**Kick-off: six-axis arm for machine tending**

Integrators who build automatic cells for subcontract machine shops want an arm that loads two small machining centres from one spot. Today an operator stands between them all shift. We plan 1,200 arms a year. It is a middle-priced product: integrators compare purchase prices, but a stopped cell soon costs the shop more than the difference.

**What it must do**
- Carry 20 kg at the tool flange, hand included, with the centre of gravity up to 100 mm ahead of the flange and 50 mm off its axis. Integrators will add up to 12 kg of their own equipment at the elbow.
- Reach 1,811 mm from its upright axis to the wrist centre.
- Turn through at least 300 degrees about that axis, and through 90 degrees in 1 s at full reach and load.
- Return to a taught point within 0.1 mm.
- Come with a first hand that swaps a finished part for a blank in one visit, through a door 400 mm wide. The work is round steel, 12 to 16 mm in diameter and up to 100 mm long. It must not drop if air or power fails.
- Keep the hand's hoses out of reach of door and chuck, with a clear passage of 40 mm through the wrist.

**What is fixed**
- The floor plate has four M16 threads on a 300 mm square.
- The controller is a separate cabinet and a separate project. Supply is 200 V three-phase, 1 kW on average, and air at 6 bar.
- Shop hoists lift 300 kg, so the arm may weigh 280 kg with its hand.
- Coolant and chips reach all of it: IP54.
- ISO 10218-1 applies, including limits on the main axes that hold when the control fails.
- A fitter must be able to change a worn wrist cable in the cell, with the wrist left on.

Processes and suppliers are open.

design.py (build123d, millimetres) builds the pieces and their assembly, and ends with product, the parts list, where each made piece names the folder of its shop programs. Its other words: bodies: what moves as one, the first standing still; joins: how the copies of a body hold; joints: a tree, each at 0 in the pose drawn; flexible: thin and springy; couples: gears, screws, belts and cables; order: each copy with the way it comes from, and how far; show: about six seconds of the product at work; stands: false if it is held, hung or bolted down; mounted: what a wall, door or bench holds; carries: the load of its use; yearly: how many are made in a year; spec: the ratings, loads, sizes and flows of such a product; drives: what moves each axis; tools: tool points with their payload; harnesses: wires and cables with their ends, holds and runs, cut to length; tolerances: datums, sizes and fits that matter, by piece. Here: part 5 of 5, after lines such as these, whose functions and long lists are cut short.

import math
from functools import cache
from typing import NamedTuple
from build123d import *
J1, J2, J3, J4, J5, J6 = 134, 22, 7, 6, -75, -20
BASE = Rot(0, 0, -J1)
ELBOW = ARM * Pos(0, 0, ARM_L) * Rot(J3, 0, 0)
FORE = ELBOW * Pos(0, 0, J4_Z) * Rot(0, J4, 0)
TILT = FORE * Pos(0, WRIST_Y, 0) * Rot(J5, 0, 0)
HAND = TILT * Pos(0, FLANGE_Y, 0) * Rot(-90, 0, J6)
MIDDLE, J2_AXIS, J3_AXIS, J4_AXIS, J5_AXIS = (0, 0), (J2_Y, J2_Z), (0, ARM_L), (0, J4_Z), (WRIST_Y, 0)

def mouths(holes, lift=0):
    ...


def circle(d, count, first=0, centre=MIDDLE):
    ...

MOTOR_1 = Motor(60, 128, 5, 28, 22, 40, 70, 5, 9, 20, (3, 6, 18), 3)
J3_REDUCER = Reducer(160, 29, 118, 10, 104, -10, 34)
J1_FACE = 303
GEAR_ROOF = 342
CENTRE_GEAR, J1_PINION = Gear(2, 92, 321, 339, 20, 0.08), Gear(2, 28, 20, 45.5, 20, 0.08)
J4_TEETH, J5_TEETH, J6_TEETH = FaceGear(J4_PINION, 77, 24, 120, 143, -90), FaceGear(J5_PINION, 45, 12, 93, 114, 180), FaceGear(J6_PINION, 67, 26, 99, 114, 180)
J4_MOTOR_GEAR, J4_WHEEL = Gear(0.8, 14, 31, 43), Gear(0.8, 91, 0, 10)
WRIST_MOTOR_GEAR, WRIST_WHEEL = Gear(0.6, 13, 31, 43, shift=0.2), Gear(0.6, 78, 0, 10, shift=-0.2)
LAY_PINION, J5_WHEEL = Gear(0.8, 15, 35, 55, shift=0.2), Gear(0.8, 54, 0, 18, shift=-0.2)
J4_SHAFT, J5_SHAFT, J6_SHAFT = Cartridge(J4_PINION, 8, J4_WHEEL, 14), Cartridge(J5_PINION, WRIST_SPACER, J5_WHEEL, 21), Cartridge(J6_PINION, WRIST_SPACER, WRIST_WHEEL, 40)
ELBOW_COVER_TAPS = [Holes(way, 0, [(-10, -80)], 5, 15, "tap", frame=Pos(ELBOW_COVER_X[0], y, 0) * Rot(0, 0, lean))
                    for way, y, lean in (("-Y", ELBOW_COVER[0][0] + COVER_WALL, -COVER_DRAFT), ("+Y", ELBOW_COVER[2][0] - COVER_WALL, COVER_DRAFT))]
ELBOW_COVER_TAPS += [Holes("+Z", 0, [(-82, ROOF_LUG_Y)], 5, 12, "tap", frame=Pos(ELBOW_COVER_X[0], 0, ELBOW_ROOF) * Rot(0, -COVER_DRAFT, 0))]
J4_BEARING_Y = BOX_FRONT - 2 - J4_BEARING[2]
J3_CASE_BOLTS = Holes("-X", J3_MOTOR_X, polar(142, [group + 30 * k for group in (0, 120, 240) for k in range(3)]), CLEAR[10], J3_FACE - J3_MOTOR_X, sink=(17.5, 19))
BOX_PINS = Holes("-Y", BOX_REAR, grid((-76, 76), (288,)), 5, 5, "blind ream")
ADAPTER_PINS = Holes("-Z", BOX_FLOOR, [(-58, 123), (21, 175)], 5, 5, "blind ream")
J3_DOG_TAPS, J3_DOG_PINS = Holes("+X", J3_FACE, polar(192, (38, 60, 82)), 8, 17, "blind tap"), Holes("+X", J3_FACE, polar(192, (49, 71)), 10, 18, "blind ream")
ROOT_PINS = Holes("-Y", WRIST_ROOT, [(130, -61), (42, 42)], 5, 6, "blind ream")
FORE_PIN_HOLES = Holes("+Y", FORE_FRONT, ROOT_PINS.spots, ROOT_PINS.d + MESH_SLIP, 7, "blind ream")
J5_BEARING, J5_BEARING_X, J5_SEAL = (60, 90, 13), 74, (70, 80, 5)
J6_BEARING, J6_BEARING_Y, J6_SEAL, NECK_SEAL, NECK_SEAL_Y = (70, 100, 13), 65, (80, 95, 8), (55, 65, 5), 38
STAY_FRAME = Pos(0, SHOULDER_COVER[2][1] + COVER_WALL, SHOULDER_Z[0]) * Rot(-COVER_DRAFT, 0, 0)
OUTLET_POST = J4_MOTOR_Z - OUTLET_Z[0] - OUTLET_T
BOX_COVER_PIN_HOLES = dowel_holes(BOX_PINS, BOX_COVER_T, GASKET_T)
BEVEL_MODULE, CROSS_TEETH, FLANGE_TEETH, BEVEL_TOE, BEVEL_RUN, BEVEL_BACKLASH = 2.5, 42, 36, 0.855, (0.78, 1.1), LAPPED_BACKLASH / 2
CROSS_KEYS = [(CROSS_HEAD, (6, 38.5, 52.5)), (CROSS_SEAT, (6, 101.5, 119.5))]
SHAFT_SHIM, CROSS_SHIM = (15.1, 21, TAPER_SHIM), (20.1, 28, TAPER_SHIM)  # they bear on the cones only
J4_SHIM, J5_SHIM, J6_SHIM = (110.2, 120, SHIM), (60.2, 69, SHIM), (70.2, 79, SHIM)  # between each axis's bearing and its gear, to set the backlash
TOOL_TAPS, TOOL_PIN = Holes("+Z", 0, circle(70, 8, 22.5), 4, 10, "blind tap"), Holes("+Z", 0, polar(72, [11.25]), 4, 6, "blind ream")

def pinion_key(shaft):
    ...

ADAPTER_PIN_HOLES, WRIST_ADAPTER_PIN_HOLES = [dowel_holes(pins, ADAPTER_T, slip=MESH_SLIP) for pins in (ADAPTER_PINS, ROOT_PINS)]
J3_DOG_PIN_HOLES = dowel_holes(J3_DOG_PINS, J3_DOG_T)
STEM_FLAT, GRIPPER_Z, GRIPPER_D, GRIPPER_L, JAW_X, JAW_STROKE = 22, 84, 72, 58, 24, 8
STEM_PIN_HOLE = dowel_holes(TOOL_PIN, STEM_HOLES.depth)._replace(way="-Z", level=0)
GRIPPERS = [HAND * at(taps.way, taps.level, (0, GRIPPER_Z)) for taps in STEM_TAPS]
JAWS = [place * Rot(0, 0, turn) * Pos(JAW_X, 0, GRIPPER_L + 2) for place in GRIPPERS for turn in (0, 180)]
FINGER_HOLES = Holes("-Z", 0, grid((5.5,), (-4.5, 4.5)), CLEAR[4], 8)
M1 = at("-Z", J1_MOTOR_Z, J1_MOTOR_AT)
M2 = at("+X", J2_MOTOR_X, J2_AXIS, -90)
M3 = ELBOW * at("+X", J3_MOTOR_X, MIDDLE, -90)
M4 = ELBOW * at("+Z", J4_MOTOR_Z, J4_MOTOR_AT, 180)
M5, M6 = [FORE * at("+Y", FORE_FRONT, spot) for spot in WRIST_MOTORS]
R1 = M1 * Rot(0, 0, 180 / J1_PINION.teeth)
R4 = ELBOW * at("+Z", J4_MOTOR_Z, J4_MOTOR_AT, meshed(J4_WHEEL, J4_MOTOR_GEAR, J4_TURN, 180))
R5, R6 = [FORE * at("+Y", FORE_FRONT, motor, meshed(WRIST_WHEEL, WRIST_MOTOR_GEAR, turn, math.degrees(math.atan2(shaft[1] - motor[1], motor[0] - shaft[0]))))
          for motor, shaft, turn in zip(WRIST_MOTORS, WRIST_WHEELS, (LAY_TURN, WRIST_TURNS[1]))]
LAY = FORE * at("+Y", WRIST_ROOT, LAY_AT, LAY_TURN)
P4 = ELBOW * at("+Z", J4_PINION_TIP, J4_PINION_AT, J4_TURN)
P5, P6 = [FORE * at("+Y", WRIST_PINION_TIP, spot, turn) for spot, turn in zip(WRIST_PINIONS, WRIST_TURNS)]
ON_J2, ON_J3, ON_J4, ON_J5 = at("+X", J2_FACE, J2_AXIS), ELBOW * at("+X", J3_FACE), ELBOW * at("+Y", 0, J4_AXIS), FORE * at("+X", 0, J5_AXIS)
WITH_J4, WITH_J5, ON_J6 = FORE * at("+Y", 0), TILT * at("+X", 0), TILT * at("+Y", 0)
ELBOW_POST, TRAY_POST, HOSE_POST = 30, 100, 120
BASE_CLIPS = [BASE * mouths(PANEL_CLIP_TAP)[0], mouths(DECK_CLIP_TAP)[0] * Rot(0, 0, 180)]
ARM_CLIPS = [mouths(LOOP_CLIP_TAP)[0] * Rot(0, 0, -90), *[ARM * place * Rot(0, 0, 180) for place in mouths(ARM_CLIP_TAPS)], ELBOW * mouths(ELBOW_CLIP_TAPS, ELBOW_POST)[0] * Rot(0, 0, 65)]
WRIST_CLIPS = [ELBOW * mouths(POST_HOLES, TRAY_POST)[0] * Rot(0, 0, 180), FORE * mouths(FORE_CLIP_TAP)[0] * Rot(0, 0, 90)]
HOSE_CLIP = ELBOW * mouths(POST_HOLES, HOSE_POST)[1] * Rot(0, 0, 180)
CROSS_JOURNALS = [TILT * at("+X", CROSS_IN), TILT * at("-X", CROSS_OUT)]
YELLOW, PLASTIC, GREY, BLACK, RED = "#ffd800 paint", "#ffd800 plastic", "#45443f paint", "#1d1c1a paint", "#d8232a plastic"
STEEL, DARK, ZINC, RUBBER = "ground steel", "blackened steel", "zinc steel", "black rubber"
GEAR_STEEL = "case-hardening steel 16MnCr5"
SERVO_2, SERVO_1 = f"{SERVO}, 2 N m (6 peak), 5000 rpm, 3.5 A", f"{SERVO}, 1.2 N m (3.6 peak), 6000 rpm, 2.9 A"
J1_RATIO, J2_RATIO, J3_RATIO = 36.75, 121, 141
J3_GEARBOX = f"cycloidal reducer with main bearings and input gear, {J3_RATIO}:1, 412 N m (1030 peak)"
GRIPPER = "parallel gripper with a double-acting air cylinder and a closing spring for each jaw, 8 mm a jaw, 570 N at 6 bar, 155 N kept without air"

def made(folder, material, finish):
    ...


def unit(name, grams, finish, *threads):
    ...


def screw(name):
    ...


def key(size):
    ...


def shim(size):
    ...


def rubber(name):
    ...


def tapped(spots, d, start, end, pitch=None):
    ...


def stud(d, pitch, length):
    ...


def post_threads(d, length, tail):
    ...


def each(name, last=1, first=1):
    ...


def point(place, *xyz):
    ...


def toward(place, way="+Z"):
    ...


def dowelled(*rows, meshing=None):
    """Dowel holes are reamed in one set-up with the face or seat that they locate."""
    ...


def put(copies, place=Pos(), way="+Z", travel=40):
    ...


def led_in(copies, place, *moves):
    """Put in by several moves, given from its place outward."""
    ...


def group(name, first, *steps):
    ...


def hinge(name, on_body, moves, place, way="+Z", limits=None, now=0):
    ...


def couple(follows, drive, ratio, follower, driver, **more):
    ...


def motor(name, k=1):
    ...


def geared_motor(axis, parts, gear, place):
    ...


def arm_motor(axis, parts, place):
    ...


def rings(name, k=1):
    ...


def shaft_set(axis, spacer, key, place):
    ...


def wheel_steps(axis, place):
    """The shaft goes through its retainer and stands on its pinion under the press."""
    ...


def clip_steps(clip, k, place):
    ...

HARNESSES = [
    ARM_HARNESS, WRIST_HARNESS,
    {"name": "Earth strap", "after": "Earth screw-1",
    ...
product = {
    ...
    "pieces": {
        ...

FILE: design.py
        "Lower arm": made("lower_arm", "cast iron", YELLOW),
        "J2 arm bolt": screw("ISO4762 M10x40"),
        "J3 reducer carrier": unit(J3_GEARBOX, 3200, STEEL, *tapped(circle(72, 6), 12, J3_REDUCER.face, J3_REDUCER.face - 20)),
        "J3 arm bolt": screw("ISO4762 M12x45"),
        "J2 buffer": rubber("rubber buffer 20 x 44 x 35, recessed for its screw"),
        "J3 buffer": rubber("rubber buffer sleeve 20 x 26 x 28"),
        "Arm stop pin": made("arm_stop_pin", "alloy steel 42CrMo4", DARK),
        "Cable channel": made("cable_channel", "steel DC01", YELLOW),
        "Clamp cover": made("clamp_cover", "steel DC01", YELLOW),
        "Clamp cover screw": screw("ISO4762 M5x8"),
        "J3 input gear": unit(J3_GEARBOX, 190, STEEL),
        "J3 reducer case": unit(J3_GEARBOX, 2900, BLACK, *tapped(J3_CASE_BOLTS.spots, 10, 0, 20)),
        "Elbow housing": made("elbow_housing", "aluminium A356", YELLOW),
        "J3 case bolt": screw("ISO4762 M10x20"),
        "J3 dog": made("j3_dog", "wear steel 450 HB", YELLOW),
        "Dog dowel": {"bought": "ISO2338 10x36"},
        "J3 dog screw": screw("ISO4762 M8x35"),
        "J4 bearing outer ring": unit("crossed roller bearing 110 x 145 x 15, 41.5 kN", 420, STEEL),
        "J4 cap": made("j4_cap", "aluminium 6061-T6", YELLOW),
        "J4 front seal": rubber("rotary shaft seal 120 x 135 x 8, NBR"),
        "J4 cap screw": screw("ISO4762 M5x14"),
        "Dowel pin": {"bought": "ISO2338 5x10"},
        "Gearbox gasket": made("gearbox_gasket", "rubber NBR", RUBBER),
        "Gearbox cover": made("gearbox_cover", "aluminium 6061-T6", BLACK),
        "Gearbox cover screw": screw("ISO4762 M5x14"),
        "J4 plate gasket": made("j4_plate_gasket", "rubber NBR", RUBBER),
        "J4 plate": made("j4_plate", "aluminium 6061-T6", BLACK),
        "J4 rear seal": rubber("rotary shaft seal 84 x 94 x 5, NBR"),
        "J4 cable guide": made("j4_cable_guide", "acetal (POM)", "white plastic"),
        "Guide screw": screw("ISO4762 M3x16"),
        "J4 cable liner": made("j4_cable_liner", "mild steel S235", DARK),
        "J4 cable seal": made("j4_cable_seal", "rubber NBR", RUBBER),
        "J4 plate screw": screw("ISO4762 M5x12"),
        "Sight glass": unit("oil sight glass M16", 14, ZINC, *stud(16, 2, 8)),
        "Shaft bearing outer ring": unit("taper roller bearing 30202, 15 x 35 x 11.75", 16, STEEL),
        "J4 cup spacer": made("j4_cup_spacer", "steel C45", DARK),
        "Bearing retainer": made("bearing_retainer", "steel DC01", DARK),
        "Retainer screw": screw("ISO4762 M3x10"),
        "Elbow adapter": made("elbow_adapter", "steel C45", YELLOW),
        "Adapter screw": screw("ISO4762 M6x20"),
        "Small motor O-ring": rubber("O-ring 39 x 2, NBR"),
        "J4 motor stator": unit(SERVO_2, 2100, BLACK),
        "J4 motor brake": unit(SERVO_2, 900, BLACK),
        "J4 motor encoder": unit(SERVO_2, 200, RED),
        "J4 motor screw": screw("ISO4762 M6x16"),
        "Elbow cover": made("elbow_cover", "ABS", PLASTIC),
        "Outlet bracket": made("outlet_bracket", "steel DC01", YELLOW),
        "Outlet post": unit("hexagon standoff M5 x 150, male-female", 100, ZINC, *post_threads(5, OUTLET_POST, 8)),
        "Valve tray": made("valve_tray", "mild steel S235", YELLOW),
        "Elbow bracket screw": screw("ISO4762 M6x12"),
        "Tool socket": unit("round panel socket, 8 poles, 24 V 3 A", 20, BLACK, *stud(20, 1, 12), *stud(20, 1, -16)),
        "Socket nut": unit("panel nut M20 x 1", 6, ZINC, *tapped([MIDDLE], 20, 0, 4, 1)),
        "Tool plug": unit("round angled plug, 8 poles, 24 V 3 A", 40, "black plastic", *tapped([MIDDLE], 20, 5, 16, 1)),
        "Valve block": unit("manifold with two 5/2 solenoid valves that grip at rest and a check valve at its inlet, 24 V 1 W, 8 bar", 620, "grey plastic"),
        "Valve screw": screw("ISO4762 M4x10"),
        "Valve hood": made("valve_hood", "steel DC01", YELLOW),
        "Hood back": made("hood_back", "steel DC01", BLACK),
        "Hood screw": {"bought": "ISO4762 M4x6", "finish": ZINC},
        "Elbow post": unit("hexagon standoff M5 x 30, male-female", 20, ZINC, *post_threads(5, ELBOW_POST, 8)),
        "Tray post": unit("hexagon standoff M5 x 100, male-female", 67, ZINC, *post_threads(5, TRAY_POST, 10)),
        "Hose post": unit("hexagon standoff M5 x 120, male-female", 80, ZINC, *post_threads(5, HOSE_POST, 10)),
        "Hose clip": unit("rubber-lined P-clip for the hoses, 9.5 mm", 7, "black rubber"),
        "Wrist cable clip": unit("rubber-lined P-clip, small", 7, "black rubber"),
        "J4 motor rotor": unit(SERVO_2, 600, STEEL, *tapped([MIDDLE], 3, 20, 6)),
        "J4 motor gear": made("j4_motor_gear", GEAR_STEEL, STEEL),
        "Wrist motor rotor": unit(SERVO_1, 300, STEEL, *tapped([MIDDLE], 3, 20, 6)),
        "Wrist motor gear": made("wrist_motor_gear", GEAR_STEEL, STEEL),
        "Gear key": key(MOTOR_1.key),
        "Gear bearing inner ring": unit("ball bearing 6802, 15 x 24 x 5", 3, STEEL),
        "Circlip": {**unit("external circlip DIN 471, 15 x 1", 1, DARK), "flexible": True},
        "Gear bolt": screw("ISO4762 M3x30"),
        "Gear bearing outer ring": unit("ball bearing 6802, 15 x 24 x 5", 4, STEEL),
        "J4 pinion shaft": made("j4_pinion_shaft", GEAR_STEEL, STEEL),
        "J4 spur wheel": made("j4_spur_wheel", GEAR_STEEL, STEEL),
        "J5 pinion shaft": made("j5_pinion_shaft", GEAR_STEEL, STEEL),
        "J5 spur wheel": made("j5_spur_wheel", GEAR_STEEL, STEEL),
        "J6 pinion shaft": made("j6_pinion_shaft", GEAR_STEEL, STEEL),
        "J6 spur wheel": made("j6_spur_wheel", GEAR_STEEL, STEEL),
        "Layshaft": made("layshaft", GEAR_STEEL, STEEL),
        "Lay wheel": made("lay_wheel", GEAR_STEEL, STEEL),
        "Lay bearing inner ring": unit("ball bearing 608 C3, 8 x 22 x 7", 4, STEEL),
        "Shaft bearing inner ring": unit("taper roller bearing 30202, 15 x 35 x 11.75", 34, STEEL),
        "Preload shim": shim(SHAFT_SHIM),
        "J4 wheel key": key(pinion_key(J4_SHAFT)),
        "Wheel key": key(pinion_key(J5_SHAFT)),
        "Wheel washer": unit("large washer 4.3 x 16 x 1.5", 2, ZINC),
        "Wheel screw": screw("ISO4762 M4x10"),
        "J4 shim": shim(J4_SHIM),
        "J4 bearing inner ring": unit("crossed roller bearing 110 x 145 x 15, 41.5 kN", 330, STEEL),
        "J4 crown wheel": made("j4_crown_wheel", GEAR_STEEL, STEEL),
        "J4 neck": made("j4_neck", "steel C45", STEEL),
        "J4 spindle": made("j4_spindle", "steel C45", STEEL),
        "Spindle O-ring": rubber("O-ring 108 x 2, NBR"),
        "Forearm": made("forearm", "aluminium A356", YELLOW),
        "Bonded seal": unit("self-centring bonded seal washer M6, 11 x 1, steel with an NBR lip", 0.4, ZINC),
        "Forearm bolt": screw("ISO4762 M6x110"),
        "Stack screw": screw("ISO4762 M6x80"),
        "Through tube": made("through_tube", "mild steel S235", DARK),
        "Tube flange": made("tube_flange", "mild steel S235", DARK),
        "Tube screw": screw("ISO10642 M3x10"),
        "Tube bush": unit("push-in edge bushing for a 50 mm bore, PA6", 11, "black plastic"),
        "Forearm gasket": made("forearm_gasket", "rubber NBR", RUBBER),
        "Forearm cover": made("forearm_cover", "aluminium A356", YELLOW),
        "Forearm cover screw": screw("ISO4762 M5x12"),
        "Motor plate gasket": made("motor_plate_gasket", "rubber NBR", RUBBER),
        "Motor plate": made("motor_plate", "steel DC01", YELLOW),
        "Motor plate screw": screw("ISO4762 M5x8"),
        "Wrist adapter": made("wrist_adapter", "aluminium 6061-T6", YELLOW),
        "Wrist housing": made("wrist_housing", "aluminium A356", YELLOW),
        "Wrist dowel": {"bought": "ISO2338 5x26"},
        "Wrist bolt": screw("ISO4762 M6x45"),
        "Wrist motor stator": unit(SERVO_1, 850, BLACK),
        "Wrist motor brake": unit(SERVO_1, 380, BLACK),
        "Wrist motor encoder": unit(SERVO_1, 90, RED),
        "Wrist motor screw": screw("ISO4762 M5x12"),
        "Wrist cup spacer": made("wrist_cup_spacer", "steel C45", DARK),
        "Lay bearing outer ring": unit("ball bearing 608 C3, 8 x 22 x 7", 8, STEEL),
        "Needle bearing": unit("closed-end needle bearing BK1012, 10 x 14 x 12", 5, STEEL),
        "Wrist retainer": made("wrist_retainer", "steel DC01", DARK),
        "J5 seal": rubber("rotary shaft seal 70 x 80 x 5, NBR"),
        "J5 bearing outer ring": unit("crossed roller bearing 60 x 90 x 13, 24.3 kN", 173, STEEL),
        "J5 clamp ring": made("j5_clamp_ring", "steel C45", DARK),
        "Clamp ring screw": screw("ISO10642 M4x12"),
        "Wrist cover": made("wrist_cover", "aluminium 6061-T6", YELLOW),
        "Wrist cover screw": screw("ISO4762 M4x12"),
        "J5 bearing inner ring": unit("crossed roller bearing 60 x 90 x 13, 24.3 kN", 127, STEEL),
        "J5 hub": made("j5_hub", "steel C45", YELLOW),
        "J5 shim": shim(J5_SHIM),
        "J5 crown wheel": made("j5_crown_wheel", GEAR_STEEL, STEEL),
        "Crown screw": screw("ISO4762 M5x20"),
        "Tilting body": made("tilting_body", "aluminium A356", YELLOW),
        "Disc screw": screw("ISO4762 M4x25"),
        "Cross bearing outer ring": unit("taper roller bearing 32904, 20 x 37 x 12", 17, STEEL),
        "Neck seal": rubber("rotary shaft seal 55 x 65 x 5, NBR"),
        "J6 bearing outer ring": unit("crossed roller bearing 70 x 100 x 13, 27.7 kN", 200, STEEL),
        "J6 cap": made("j6_cap", "aluminium 6061-T6", YELLOW),
        "J6 seal": rubber("rotary shaft seal 80 x 95 x 8, NBR"),
        "J6 cap screw": screw("ISO4762 M4x12"),
        "Cross shaft": made("cross_shaft", "alloy steel 42CrMo4", STEEL),
        "Cross bearing inner ring": unit("taper roller bearing 32904, 20 x 37 x 12", 38, STEEL),
        "Cross key": key(CROSS_KEYS[0][1]),
        "Crown key": key(CROSS_KEYS[1][1]),
        "Cross spacer": made("cross_spacer", "steel C45", DARK),
        "Cross shim": shim(CROSS_SHIM),
        "Cross bevel gear": made("cross_bevel_gear", GEAR_STEEL, STEEL),
        "J6 crown wheel": made("j6_crown_wheel", GEAR_STEEL, STEEL),
        "Flange bevel gear": made("flange_bevel_gear", GEAR_STEEL, STEEL),
        "J6 shim": shim(J6_SHIM),
        "J6 bearing inner ring": unit("crossed roller bearing 70 x 100 x 13, 27.7 kN", 150, STEEL),
        "Tool flange": made("tool_flange", "steel C45", DARK),
        "Flange screw": screw("ISO4762 M4x30"),
        "Tool dowel": {"bought": "ISO2338 4x12"},
        "Hand stem": made("hand_stem", "aluminium 6061-T6", "black anodised"),
        "Hose grommet": rubber("cable grommet for a 40 mm bore, 9.5 mm hole, NBR"),
        "Hand screw": screw("ISO4762 M4x16"),
        "Gripper body": unit(GRIPPER, 620, BLACK),
        "Gripper screw": screw("ISO4762 M5x50"),
        "Gripper jaw": unit(GRIPPER, 45, STEEL, *tapped(FINGER_HOLES.spots, 4, 0, -10)),
        "Finger": made("finger", "steel C45", DARK),
        "Finger screw": screw("ISO4762 M4x16"),
        "Hose guard": made("hose_guard", "steel DC01", BLACK),
        "Guard screw": screw("ISO4762 M4x10"),
    },
    "bodies": {
        "base": ["Base-1", "Cable pipe-1", "Pipe O-ring-1", "Carrier O-ring-1", "J1 reducer carrier-1", *each("J1 carrier bolt", 6), "Stop buffer-1", "Stop pin-1", "Seal bolt-1",
            "Panel bracket-1", *each("Panel bracket screw", 2), "Earth bar-1", *each("Earth bar screw", 2), "Earth washer-1",
            "Main cable clip-1", "Clip screw-1", "Panel gasket-1", "Connector panel-1", *each("Panel screw", 6), "Main socket-1", *each("Socket screw", 8), "Battery box-1", *each("Cell", 4),
            "Battery lid-1", *each("Lid screw", 2), *each("Board post", 4), "Battery board-1", *each("Board screw", 4), "Earth screw-1", *each("Air inlet", 2), *each("Bulkhead nut", 2)],
        "centre gear": ["J1 reducer sun-1", "Centre gear key-1", "Centre gear-1", "Centre bearing inner ring-1"],
        "turret": ["J1 reducer case-1", "Case O-ring-1", "Turret-1", "J1 oil seal-1", "Centre bearing outer ring-1", *each("Turret bolt", 11), *each("Motor O-ring", 2), "Arm motor stator-1",
            "Arm motor brake-1", "Arm motor encoder-1", *each("Motor bolt", 8), "J2 motor stator-1", "J2 motor brake-1", "J2 motor encoder-1", "J2 O-ring-1", "J2 reducer case-1",
            *each("J2 case bolt", 16), *each("Seal bolt", 5, 2), *each("Eye bolt", 2), "J1 dog-1", *each("Dog screw", 2), "Deck bracket-1", "Loop bracket-1", "Cover stay-1", "Cover tab-1",
            "Cover rest-1", *each("Bracket screw", 10), "Main cable clip-2", "Arm cable clip-1", *each("Clip screw", 3, 2), "Shoulder cover-1", "Cable hood-1", *each("Cover screw", 6),
            "Air elbow-1", "Bulkhead nut-3", "Deck grommet-1", "Clip insert-1"],
        "J1 rotor": ["Arm motor rotor-1", "Motor key-1", "J1 pinion-1", "End washer-1", "End screw-1"],
        "J2 rotor": ["J2 motor rotor-1", "Motor key-2", "J2 input gear-1", "Draw bolt-1"],
        "lower arm": ["J2 reducer carrier-1", "Lower arm-1", *each("J2 arm bolt", 15), "J3 reducer carrier-1", *each("J3 arm bolt", 6), "J2 buffer-1", "J3 buffer-1",
            *each("Arm stop pin", 2), "End washer-3", "End screw-3", "Seal bolt-6", *each("Clip insert", 3, 2),
            "Cable channel-1", *each("Cover screw", 10, 7), *each("Arm cable clip", 3, 2), *each("Clip screw", 5, 4), *each("Clamp cover", 2), *each("Clamp cover screw", 4)],
        "J3 rotor": ["Arm motor rotor-2", "Motor key-3", "J3 input gear-1", "Draw bolt-2"],
        "elbow": ["J3 reducer case-1", "Elbow housing-1", *each("J3 case bolt", 9), "Motor O-ring-3", "Arm motor stator-2", "Arm motor brake-2", "Arm motor encoder-2",
            *each("Motor bolt", 12, 9), "J4 bearing outer ring-1", "J4 cap-1", "J4 front seal-1", *each("J4 cap screw", 8), *each("Dowel pin", 4), "Gearbox gasket-1", "Gearbox cover-1",
            *each("Gearbox cover screw", 6), "J4 plate gasket-1", "J4 plate-1", "J4 rear seal-1", *each("J4 plate screw", 9), "Sight glass-1", *each("Seal bolt", 10, 7),
            *each("Shaft bearing outer ring", 2), "Bearing retainer-1", *each("Retainer screw", 2), "Elbow adapter-1", *each("Adapter screw", 4), "Small motor O-ring-1", "J4 motor stator-1",
            "J4 motor brake-1", "J4 motor encoder-1", *each("J4 motor screw", 4), "Elbow cover-1", *each("Cover screw", 13, 11), "Outlet bracket-1", "Outlet post-1", "Cover screw-14",
            "Valve tray-1", *each("Elbow bracket screw", 6), "Tool socket-1", "Socket nut-1", "Tool plug-1", "Air elbow-2", "Bulkhead nut-4", "Valve block-1", *each("Valve screw", 2),
            "Valve hood-1", "Hood back-1", *each("Hood screw", 8), "Elbow post-1", *each("Tray post", 2), "Hose post-1", "Hose clip-1", "Arm cable clip-4", "Wrist cable clip-1",
            *each("Clip screw", 8, 6), "Gear bearing outer ring-1", "J4 cup spacer-1", "J4 cable seal-1", "J4 cable guide-1", *each("Guide screw", 3), "J4 cable liner-1",
            "J3 dog-1", *each("Dog dowel", 2), *each("J3 dog screw", 3), "Clip insert-4"],
        "J4 rotor": ["J4 motor rotor-1", "J4 motor gear-1", "Gear key-1", "Gear bearing inner ring-1", "Circlip-1", "Gear bolt-1"],
        "J5 rotor": ["Wrist motor rotor-1", "Wrist motor gear-1", "Gear key-2", "Gear bearing inner ring-2", "Circlip-2", "Gear bolt-2"],
        "J6 rotor": ["Wrist motor rotor-2", "Wrist motor gear-2", "Gear key-3", "Gear bearing inner ring-3", "Circlip-3", "Gear bolt-3"],
        "forearm": ["Gear bearing outer ring-2", "Gear bearing outer ring-3", "J4 bearing inner ring-1", "J4 crown wheel-1", "J4 neck-1", "J4 spindle-1", "Spindle O-ring-1", "Forearm-1",
            *each("Forearm bolt", 13), "Through tube-1", "Tube flange-1", *each("Tube screw", 3), "Tube bush-1", "Wrist cable clip-2", "Clip screw-9", "Forearm gasket-1", "Forearm cover-1",
            *each("Forearm cover screw", 11), *each("Motor plate gasket", 2), *each("Motor plate", 2), *each("Motor plate screw", 8), "Wrist adapter-1", "Wrist housing-1",
            *each("Wrist dowel", 3), *each("Wrist bolt", 7), *each("Small motor O-ring", 3, 2), *each("Wrist motor stator", 2), *each("Wrist motor brake", 2), *each("Wrist motor encoder", 2),
            *each("Wrist motor screw", 6), *each("Shaft bearing outer ring", 6, 3), "Wrist retainer-1", *each("Retainer screw", 6, 3), "J5 seal-1", "J5 bearing outer ring-1",
            "J5 clamp ring-1", *each("Clamp ring screw", 8), "Wrist cover-1", *each("Wrist cover screw", 6), "Sight glass-2", *each("Seal bolt", 12, 11),
            "J4 shim-1", *each("Bonded seal", 17), *each("Stack screw", 4), *each("Wrist cup spacer", 2), "Lay bearing outer ring-1", "Needle bearing-1"],
        **{f"J{k + 3} shaft": [f"J{k + 3} pinion shaft-1", f"J{k + 3} spur wheel-1", *each("Shaft bearing inner ring", 2 * k, 2 * k - 1), f"Preload shim-{k}", wheel_key, f"Wheel washer-{k}", f"Wheel screw-{k}"]
           for k, wheel_key in enumerate(("J4 wheel key-1", *each("Wheel key", 2)), 1)},
        "layshaft": ["Layshaft-1", "Lay wheel-1", "Gear key-4", "Lay bearing inner ring-1"],
        "wrist": ["J5 bearing inner ring-1", "J5 hub-1", "J5 shim-1", "J5 crown wheel-1", *each("Crown screw", 8), "Tilting body-1", *each("Disc screw", 6), *each("Cross bearing outer ring", 2),
            "Neck seal-1", "J6 bearing outer ring-1", "J6 cap-1", "J6 seal-1", *each("J6 cap screw", 6), *each("Seal bolt", 14, 13)],
        "cross shaft": ["Cross shaft-1", *each("Cross bearing inner ring", 2), *each("Cross key", 2), *each("Crown key", 2), "Cross spacer-1", *each("Cross shim", 3), "Cross bevel gear-1",
            "J6 crown wheel-1", "End washer-2", "End screw-2"],
        "flange": ["Flange bevel gear-1", "J6 shim-1", "J6 bearing inner ring-1", "Tool flange-1", *each("Flange screw", 8), "Tool dowel-1", "Hand stem-1", "Hose grommet-1", *each("Hand screw", 8),
            *each("Gripper body", 2), *each("Gripper screw", 4), "Hose guard-1", *each("Guard screw", 2)],
        "jaw 1": ["Gripper jaw-1", "Finger-1", *each("Finger screw", 2)],
        "jaw 2": ["Gripper jaw-2", "Finger-2", *each("Finger screw", 4, 3)],
        "jaw 3": ["Gripper jaw-3", "Finger-3", *each("Finger screw", 6, 5)],
        "jaw 4": ["Gripper jaw-4", "Finger-4", *each("Finger screw", 8, 7)],
    },
    "joins": [
        ["Centre gear-1", "J1 reducer sun-1", "press"], ["Centre bearing inner ring-1", "J1 reducer sun-1", "press"], ["Centre bearing outer ring-1", "Turret-1", "glue"],
        ["J1 oil seal-1", "Turret-1", "press"], ["J4 front seal-1", "J4 cap-1", "press"], ["J4 rear seal-1", "J4 plate-1", "press"],
        ["J5 seal-1", "Wrist housing-1", "press"], ["J6 seal-1", "J6 cap-1", "press"], ["Neck seal-1", "Tilting body-1", "press"],
        ["Tube flange-1", "Through tube-1", "braze"], ["Tube bush-1", "Through tube-1", "press"], ["Tool dowel-1", "Tool flange-1", "press"], ["Hose grommet-1", "Hand stem-1", "press"],
        ["Circlip-1", "J4 motor gear-1", "snap"], ["Circlip-2", "Wrist motor gear-1", "snap"], ["Circlip-3", "Wrist motor gear-2", "snap"],
        *[[pin, "Elbow housing-1", "press"] for pin in each("Dowel pin", 4) + each("Dog dowel", 2)], *[[pin, "Wrist housing-1", "press"] for pin in each("Wrist dowel", 2)], ["Wrist dowel-3", "J4 spindle-1", "press"],
        *[[f"Clip insert-{k}", f"Arm cable clip-{k}", "press"] for k in range(1, 5)],
        ["Cable pipe-1", "Base-1", "press"], ["Deck grommet-1", "Turret-1", "press"], ["J4 cable seal-1", "J4 cable guide-1", "press"],
        *[[pin, copy, "press"] for pin, *copies in (("Stop pin-1", "Base-1", "Stop buffer-1"), ("Arm stop pin-1", "Lower arm-1", "J2 buffer-1"), ("Arm stop pin-2", "Lower arm-1", "J3 buffer-1")) for copy in copies],
        *[[copy, f"J{k + 3} pinion shaft-1", "press"] for k in (1, 2, 3) for copy in (f"J{k + 3} spur wheel-1", *each("Shaft bearing inner ring", 2 * k, 2 * k - 1))],
        *[[copy, "Cross shaft-1", "press"] for copy in ("Cross bevel gear-1", "J6 crown wheel-1", *each("Cross bearing inner ring", 2))],
        ["Lay wheel-1", "Layshaft-1", "press"], ["Lay bearing inner ring-1", "Layshaft-1", "press"], ["Lay bearing outer ring-1", "Wrist adapter-1", "glue"], ["Needle bearing-1", "Wrist housing-1", "press"],
        # Not bonded but screwed: these faces keep grease or oil in, or coolant out, and get a film of anaerobic flange sealant
        *[[f"{a}-1", f"{b}-1", "glue"] for a, b in (
            ("J3 reducer case", "Elbow housing"), ("Elbow adapter", "Elbow housing"), ("J4 cap", "Elbow housing"), ("J4 neck", "J4 crown wheel"),
            ("J4 crown wheel", "J4 bearing inner ring"), ("J4 spindle", "J4 bearing inner ring"), ("Wrist adapter", "Wrist housing"), ("Wrist cover", "Wrist housing"),
            ("J5 hub", "Tilting body"), ("J6 cap", "Tilting body"), ("Flange bevel gear", "J6 bearing inner ring"), ("Tool flange", "J6 bearing inner ring"),
            ("Wrist adapter", "Forearm"), ("Tube flange", "Forearm"))],
        # Every screw of the joints and gears is set with threadlocker, which also seals the through holes; it is not listed
    ],
    "joints": [
        hinge("J1", "base", "turret", Pos(0, 0, J1_FACE), "+Z", (-170, 170), J1),
        hinge("J2", "turret", "lower arm", ON_J2, "-Z", (-100, 160), J2),
        # Against the lower arm. The controller counts J3 from the level, J2's share included, and so runs it from -185 to 273, 458 degrees
        hinge("J3", "lower arm", "elbow", ON_J3, "+Z", (-80, 190), J3),
        hinge("J4", "elbow", "forearm", ON_J4 * Pos(0, 0, J4_BEARING_Y), "+Z", (-200, 200), J4),
        hinge("J5", "forearm", "wrist", ON_J5 * Pos(0, 0, J5_BEARING_X), "+Z", (-140, 140), J5),  # of the arm alone; with this hand the controller must stop it at 115 either way, short of the hose guard
        hinge("J6", "wrist", "flange", ON_J6 * Pos(0, 0, J6_BEARING_Y), "+Z", (-270, 270), J6),
        hinge("centre gear", "turret", "centre gear", Pos(0, 0, GEAR_ROOF)),
        *[hinge(name, on_body, name, place) for name, on_body, place in (
            ("J1 rotor", "turret", M1), ("J2 rotor", "turret", M2), ("J3 rotor", "elbow", M3), ("J4 shaft", "elbow", P4), ("J4 rotor", "elbow", M4),
            ("J5 shaft", "forearm", P5), ("layshaft", "forearm", LAY), ("J5 rotor", "forearm", M5), ("cross shaft", "wrist", CROSS_JOURNALS[0]), ("J6 shaft", "forearm", P6), ("J6 rotor", "forearm", M6))],
        *[{"name": f"jaw {k}", "type": "slide", "on": "flange", "moves": f"jaw {k}", "at": point(jaw), "axis": toward(jaw, "-X"), "range": [0, JAW_STROKE]} for k, jaw in enumerate(JAWS, 1)],
    ],
    "couples": [
        couple("centre gear", "J1", -J1_RATIO, "J1 reducer sun-1", "J1 reducer carrier-1", unit=True),
        couple("J1 rotor", "centre gear", CENTRE_GEAR.teeth / J1_PINION.teeth, "J1 pinion-1", "Centre gear-1"),
        couple("J2 rotor", "J2", -J2_RATIO, "J2 input gear-1", "J2 reducer carrier-1", unit=True),
        couple("J3 rotor", "J3", -J3_RATIO, "J3 input gear-1", "J3 reducer carrier-1", unit=True),
        couple("J4 shaft", "J4", J4_TEETH.ratio, "J4 pinion shaft-1", "J4 crown wheel-1"),
        couple("J4 rotor", "J4 shaft", -J4_WHEEL.teeth / J4_MOTOR_GEAR.teeth, "J4 motor gear-1", "J4 spur wheel-1"),
        couple("J5 shaft", "J5", -J5_TEETH.ratio, "J5 pinion shaft-1", "J5 crown wheel-1"),
        couple("layshaft", "J5 shaft", -J5_WHEEL.teeth / LAY_PINION.teeth, "Layshaft-1", "J5 spur wheel-1"),
        couple("J5 rotor", "layshaft", -WRIST_WHEEL.teeth / WRIST_MOTOR_GEAR.teeth, "Wrist motor gear-1", "Lay wheel-1"),
        couple("cross shaft", "J6", -FLANGE_TEETH / CROSS_TEETH, "Cross bevel gear-1", "Flange bevel gear-1"),
        couple("J6 shaft", "cross shaft", J6_TEETH.ratio, "J6 pinion shaft-1", "J6 crown wheel-1"),  # it turns at the same ratio with J5 too, which carries the cross shaft
        couple("J6 rotor", "J6 shaft", -WRIST_WHEEL.teeth / WRIST_MOTOR_GEAR.teeth, "Wrist motor gear-2", "J6 spur wheel-1"),
    ],
    "drives": [
        {"joint": "J1", "by": motor("Arm motor")[:2], "rated": 780, "peak": 2300, "speed": 195, "brake": True},  # 120.75:1
        {"joint": "J2", "by": motor("J2 motor")[:2], "rated": 1225, "peak": 3060, "speed": 175, "brake": True},
        {"joint": "J3", "by": motor("Arm motor", 2)[:2], "rated": 412, "peak": 1030, "speed": 180, "brake": True},
        {"joint": "J4", "by": motor("J4 motor")[:2], "rated": 55, "peak": 85, "speed": 360, "brake": True},  # 41.7:1
        # 88.4:1. J5 holds 53 N m of its own (80 peak) and, through the cross shaft, 42/36 of J6's torque as well
        {"joint": "J5", "by": motor("Wrist motor")[:2], "rated": 92, "peak": 138, "speed": 360, "brake": True},
        {"joint": "J6", "by": motor("Wrist motor", 2)[:2], "rated": 33, "peak": 50, "speed": 550, "brake": True, "with": "J5"},  # 31.3:1
        *[{"joint": f"jaw {k}", "by": [f"Gripper body-{(k + 1) // 2}", f"Gripper jaw-{k}"], "rated": 285, "peak": 285, "speed": 100} for k in (1, 2, 3, 4)],
    ],
    "tools": [{"on": "Tool flange-1", "at": point(HAND), "payload_kg": 20}],
    "harnesses": HARNESSES,
    "tolerances": {
        "Elbow housing": dowelled(J3_DOG_PINS, BOX_PINS, meshing=ADAPTER_PINS), "J3 dog": dowelled(J3_DOG_PIN_HOLES), "Gearbox cover": dowelled(BOX_COVER_PIN_HOLES), "Elbow adapter": dowelled(meshing=ADAPTER_PIN_HOLES),
        "Wrist housing": dowelled(meshing=ROOT_PINS), "Wrist adapter": dowelled(meshing=WRIST_ADAPTER_PIN_HOLES), "Forearm": dowelled(meshing=FORE_PIN_HOLES),
        "Tool flange": dowelled(TOOL_PIN), "Hand stem": dowelled(STEM_PIN_HOLE),
    },
    "order": [
        {"put": ["Base-1"]},
        put("Pipe O-ring-1"), put("Cable pipe-1"), put("Carrier O-ring-1", travel=150), put("Stop pin-1"), put("Stop buffer-1"), put("Seal bolt-1", BASE, "-X"),
        put(["J1 reducer carrier-1", "J1 reducer case-1"], travel=160), put(each("J1 carrier bolt", 6), travel=180),
        # The sun comes loose with its reducer, like the input gears of J2 and J3. It stands on the anvil for its gear and its bearing, and is then turned into mesh
        group("centre gear", "J1 reducer sun-1", put("Centre gear key-1", way="+X"), put("Centre gear-1", travel=60), put(rings("Centre"))),
        put("@centre gear", travel=130), put("Case O-ring-1", travel=80),
        group("turret", "Turret-1", put("J1 oil seal-1", way="-Z", travel=80),
              put("J1 dog-1", way="-Y"), put(each("Dog screw", 2), way="-Y", travel=60), put(each("Eye bolt", 2)), put("Seal bolt-2"), put(each("Seal bolt", 5, 3), way="-X")),
        put("@turret", travel=130), put(each("Turret bolt", 11), travel=100),
        group("J1 motor", motor("Arm motor"), put("Motor key-1", R1, "+X", 90), put("J1 pinion-1", R1), put("End washer-1", R1), put("End screw-1", R1), put("Motor O-ring-1", R1, travel=60)),
        put("@J1 motor", travel=70), put(each("Motor bolt", 4), travel=230),
        put("J2 O-ring-1", way="+X"), put(["J2 reducer case-1", "J2 reducer carrier-1"], way="+X", travel=120), put(each("J2 case bolt", 16), way="+X", travel=60),
        group("lower arm", "Lower arm-1", *[put(copies, way="-X", travel=60) for copies in (each("Arm stop pin", 2), ["J2 buffer-1", "J3 buffer-1"], "End washer-3", "End screw-3")], put("Seal bolt-6", way="+X", travel=70)),
        put("@lower arm", way="+X", travel=80), put(each("J2 arm bolt", 15), way="+X", travel=110),
        arm_motor(2, motor("J2 motor"), M2),
        put("@J2 motor", way="-X", travel=280), put(each("Motor bolt", 8, 5), way="-X", travel=280),
        put(["J3 reducer case-1", "J3 reducer carrier-1"], way="-X", travel=60), put(each("J3 arm bolt", 6), way="+X", travel=120),
        shaft_set(4, "J4 cup spacer-1", "J4 wheel key-1", P4), group("J4 cartridge", "Bearing retainer-1", *wheel_steps(4, P4)),
        group("J4 spindle", "J4 spindle-1", put("Wrist dowel-3", ON_J4, "-Z")),
        group("J4 cap", "J4 cap-1", put("J4 front seal-1", ON_J4)),
        group("J4 plate", "J4 plate-1", put("J4 rear seal-1", ON_J4), put("J4 plate gasket-1", ON_J4)),
        group("elbow", "Elbow housing-1", put(["J4 bearing outer ring-1", "J4 bearing inner ring-1"], ON_J4), put("@J4 spindle", ON_J4, travel=60), put("@J4 cap", ON_J4), put(each("J4 cap screw", 8), ON_J4),
              put("J4 shim-1", ON_J4, "-Z", 90), put("J4 crown wheel-1", ON_J4, "-Z", 90), put("J4 neck-1", ON_J4, "-Z", 70), put(each("Bonded seal", 17, 14), ON_J4, "-Z"), put(each("Stack screw", 4), ON_J4, "-Z", 110),
              put("@J4 cartridge", P4, "-Z", 120), put(each("Retainer screw", 2), P4, "-Z", 60),
              put(each("Dowel pin", 2), ON_J4, "-Z"), put("Gearbox gasket-1", ON_J4, "-Z"), put("Gearbox cover-1", ON_J4, "-Z"), put(each("Gearbox cover screw", 6), ON_J4, "-Z"),
              put(each("Dowel pin", 4, 3), ELBOW, "-Z"), put("Elbow adapter-1", ELBOW, "-Z"), put(each("Adapter screw", 4), ELBOW, "-Z"),
              put("Sight glass-1", ELBOW, "-X"), put("Seal bolt-7", ELBOW, "+X"), put("Seal bolt-8", ELBOW), put(each("Seal bolt", 10, 9), ELBOW, "-Z"),
              put(each("Dog dowel", 2), ELBOW, "+X"), put("J3 dog-1", ELBOW, "+X"), put(each("J3 dog screw", 3), ELBOW, "+X", 60),
              put("Outlet post-1", ELBOW, "-Z"), put("Elbow post-1", ELBOW, "-Z")),
        put("@elbow", way="-X", travel=100), put(each("J3 case bolt", 9), way="-X", travel=160),
        arm_motor(3, motor("Arm motor", 2), M3),
        put("@J3 motor", way="-X", travel=200), put(each("Motor bolt", 12, 9), way="-X", travel=230),
        geared_motor(4, motor("J4 motor"), "J4 motor gear-1", R4), put("@J4 motor", M4, "-Z", 70), put(each("J4 motor screw", 4), M4, "-Z", 160),
        group("forearm", "Forearm-1", put("Spindle O-ring-1", FORE, "-Y")), put("@forearm", FORE, "+Y"), put(each("Bonded seal", 13), FORE, "-Y"), put(each("Forearm bolt", 13), FORE, "-Y", 150),
        put("@J4 plate", FORE, "-Y"), put(each("J4 plate screw", 9), FORE, "-Y"), put("J4 cable guide-1", FORE, "-Y", 180), put(each("Guide screw", 3), FORE, "-Y"), put("J4 cable liner-1", FORE, "-Y", 290),
        group("through tube", "Through tube-1", put("Tube flange-1", FORE, "+Y")), put("@through tube", FORE, "+Y", 520), put(each("Tube screw", 3), FORE, "+Y"), put("Tube bush-1", FORE, "+Y"),
        put("J4 cable seal-1", FORE, "-Y"), put("Wrist cable clip-2", FORE, "+X", 70), put("Clip screw-9", FORE, "+X", 70),
        shaft_set(5, "Wrist cup spacer-1", "Wheel key-1", P5), shaft_set(6, "Wrist cup spacer-2", "Wheel key-2", P6),
        group("wrist cartridges", "Wrist retainer-1", *wheel_steps(5, P5), *wheel_steps(6, P6)),
        group("layshaft", "Layshaft-1", put("Gear key-4", LAY, "+X"), put("Lay wheel-1", LAY, "-Z", 50), put(rings("Lay"), LAY, "-Z")),
        geared_motor(5, motor("Wrist motor"), "Wrist motor gear-1", R5), geared_motor(6, motor("Wrist motor", 2), "Wrist motor gear-2", R6),
        group("J6 cap", "J6 cap-1", put("J6 seal-1", HAND)),
        group("cross shaft", "Cross shaft-1", put("Cross key-1", TILT, "+Y"), put("Cross key-2", TILT, "-Y"), put("Cross bevel gear-1", TILT, "-X"), put("Cross shim-1", TILT, "+X", 90), put(rings("Cross"), TILT, "+X", 90)),
        group("J5 hub", "J5 hub-1", put("@cross shaft", TILT, "-X", 90), *[put(copies, TILT, "+X", 80) for copies in ("Cross spacer-1", "Cross shim-2", rings("Cross", 2), "Cross shim-3")],
              put("Crown key-1", TILT, "+Y", 80), put("Crown key-2", TILT, "-Y", 80)),
        group("tilting body", "Tilting body-1", put("Neck seal-1", HAND, travel=60), put("Flange bevel gear-1", HAND, travel=60), put("J6 shim-1", HAND), put(["J6 bearing outer ring-1", "J6 bearing inner ring-1"], HAND),
              put("Tool flange-1", HAND), put(each("Flange screw", 8), HAND, travel=50), put("@J6 cap", HAND), put(each("J6 cap screw", 6), HAND), put("Tool dowel-1", HAND),
              put("Seal bolt-13", TILT), put("Seal bolt-14", TILT, "-Z")),

        # The cross shaft's head stands on the anvil while the J6 crown wheel is pressed on; only then does the tilting body close over it
        group("wrist", "Wrist housing-1", put("J5 seal-1", FORE, "-X", 60), put(["J5 bearing outer ring-1", "J5 bearing inner ring-1"], FORE, "+X", 80),
              put("J5 clamp ring-1", FORE, "+X", 70), put(each("Clamp ring screw", 8), FORE, "+X", 70), put("@J5 hub", FORE, "-X", 120),
              put("J5 shim-1", FORE, "+X", 70), put("J5 crown wheel-1", FORE, "+X", 70), put(each("Crown screw", 8), FORE, "+X", 70), put("Needle bearing-1", FORE, "-Y", 80),
              put("@wrist cartridges", FORE, "-Y", 200), put(each("Retainer screw", 6, 3), FORE, "-Y", 80), put("@layshaft", FORE, "-Y", 80),
              put("J6 crown wheel-1", FORE, "+X"), put("End washer-2", FORE, "+X"), put("End screw-2", FORE, "+X"), put("@tilting body", TILT, "-X"), put(each("Disc screw", 6), TILT, "-X", 140),
              put("Wrist cover-1", FORE, "+X"), put(each("Wrist cover screw", 6), FORE, "+X"), put("Sight glass-2", FORE, "+X"), put("Seal bolt-11", FORE), put("Seal bolt-12", FORE, "+Y"),
              put(each("Wrist dowel", 2), FORE, "-Y"), put("Wrist adapter-1", FORE, "-Y"), put("@J5 motor", FORE, "-Y", 70), put("@J6 motor", FORE, "-Y", 190), put(each("Wrist motor screw", 6), FORE, "-Y", 150)),
        put("@wrist", FORE, "+Y", 150), put(each("Wrist bolt", 4), FORE, "+Y", 90), put(each("Wrist bolt", 7, 5), FORE, "-Y", 60),
        put(["Loop bracket-1", "Cover stay-1"], travel=280), put(each("Bracket screw", 6, 3)), put(["Cover tab-1", "Cover rest-1"], way="-X"), put(each("Bracket screw", 10, 7), way="-X", travel=100),
        group("outlets", "Outlet bracket-1", put(["Tool socket-1", "Air elbow-2"], way="-X"), put(["Socket nut-1", "Bulkhead nut-4"], way="+X")),
        put("@outlets", way="-X", travel=200), put(each("Elbow bracket screw", 2), way="-X", travel=100), put("Cover screw-14", ELBOW, "-Z"),
        led_in("Valve tray-1", ELBOW, (0, 0, 10), (0, -200, 0)), put([*each("Elbow bracket screw", 6, 3), *each("Tray post", 2), "Hose post-1"], ELBOW),
        put("Valve block-1", ELBOW, travel=170), put(each("Valve screw", 2), ELBOW, travel=170),
        put("Deck grommet-1", travel=280), put("Deck bracket-1", travel=280), put(each("Bracket screw", 2)), *clip_steps("Main cable clip-2", 2, BASE_CLIPS[1]),
        *[step for k, clip in enumerate(ARM_CLIPS, 1) for step in (
            group(f"arm clip {k}", f"Arm cable clip-{k}", put(f"Clip insert-{k}", clip, "+Y")), *clip_steps(f"@arm clip {k}", k + 2, clip))],
        *clip_steps("Wrist cable clip-1", 7, WRIST_CLIPS[0]), put("Tool plug-1", way="-X"),
        group("panel", "Connector panel-1", put("Main socket-1", BASE, "-Y"), put("Battery box-1", BASE, "-Y", 80), put(each("Socket screw", 8), BASE, "-Y"),
              put(each("Air inlet", 2), BASE, "-Y"), put(each("Bulkhead nut", 2), BASE, "+Y"), put(each("Board post", 4), BASE, "+Y"), put(["Battery board-1", "Earth bar-1", "Panel bracket-1"], BASE, "+Y"),
              put([*each("Board screw", 4), *each("Earth bar screw", 2), *each("Panel bracket screw", 2)], BASE, "+Y"), *clip_steps("Main cable clip-1", 1, BASE_CLIPS[0])),
        put("Earth washer-1", BASE, "-Y", 70), put("Earth screw-1", BASE, "-Y", 70), put("Panel gasket-1", BASE, "-Y"), put("@panel", BASE, "-Y", 120), put(each("Panel screw", 6), BASE, "-Y"),
        put(each("Cell", 4), BASE, "-Y", 70), put("Battery lid-1", BASE, "-Y"), put(each("Lid screw", 2), BASE, "-Y"),
        group("hand stem", "Hand stem-1", put("Hose grommet-1", HAND, "-Z")), put("@hand stem", HAND), put(each("Hand screw", 8), HAND, travel=130),
        *[step for k, place in enumerate(GRIPPERS, 1) for step in (
            put([f"Gripper body-{k}", *each("Gripper jaw", 2 * k, 2 * k - 1)], place), put(each("Gripper screw", 2 * k, 2 * k - 1), place, travel=80),
            put(each("Finger", 2 * k, 2 * k - 1), place), put(each("Finger screw", 4 * k, 4 * k - 3), place, travel=70))],
        *clip_steps("Hose clip-1", 8, HOSE_CLIP),
        put("Hose guard-1", HAND, travel=130), put(each("Guard screw", 2), HAND),
        group("cable hood", "Cable hood-1", put("Air elbow-1", way="+X"), put("Bulkhead nut-3", way="-X", travel=90)), put("@cable hood", travel=200), put(each("Cover screw", 6, 5), travel=200),
        put("Shoulder cover-1", travel=260), put(each("Cover screw", 2), STAY_FRAME, "-Y"), put(each("Cover screw", 4, 3)),
        put(["Cable channel-1", *each("Clamp cover", 2)], way="+X", travel=60), put([*each("Cover screw", 10, 7), *each("Clamp cover screw", 4)], way="+X", travel=60),
        put("Elbow cover-1", way="-X", travel=200), *[put(f"Cover screw-{k}", ELBOW * mouths(taps)[0]) for k, taps in enumerate(ELBOW_COVER_TAPS, 11)],
        put("Forearm gasket-1", FORE, "+X"), put("Forearm cover-1", FORE, "+X"), put(each("Forearm cover screw", 11), FORE, "+X"),
        *[put(copies, FORE, way) for k, way in ((1, "+Z"), (2, "-Z")) for copies in (f"Motor plate gasket-{k}", f"Motor plate-{k}", each("Motor plate screw", 4 * k, 4 * k - 3))],
        put("Valve hood-1", ELBOW, travel=180), put("Hood back-1", ELBOW, "-Y"), put(each("Hood screw", 2), way="+X"), put(each("Hood screw", 4, 3), way="-X"), put(each("Hood screw", 8, 5), ELBOW, "-Y"),
    ],
    "show": [
        {"move": {"J2": 6, "J3": 2, "J5": 4, "jaw 1": JAW_STROKE, "jaw 2": JAW_STROKE}, "seconds": 0.8},
        {"move": {"J2": 0, "J3": 4, "J5": -4, "J6": 180, "jaw 3": JAW_STROKE, "jaw 4": JAW_STROKE}, "seconds": 1},
        {"move": {"J2": -40, "J3": -20, "J5": 30, "J4": 90}, "seconds": 1.2},
        {"move": {"J1": -175, "J2": -10, "J3": 0, "J4": 0, "J5": -10, "J6": -100}, "seconds": 1.5},
        {"move": {"J2": 25, "J3": -5, "J5": 30, "jaw 1": 0, "jaw 2": 0, "jaw 3": 0, "jaw 4": 0}, "seconds": 1},
        {"move": {"J1": 0, "J2": 0, "J3": 0, "J5": 0, "J6": 0}, "seconds": 1.5},
    ],
    "stands": False,
    "mounted": ["Base-1"],
    "carries": [{"on": ["Tool flange-1"], "newtons": 200}, {"on": ["Elbow housing-1"], "newtons": 120}],
    "spec": {"grams": 253100, "volts": 200, "watts": 1000, "ip": 54},
}
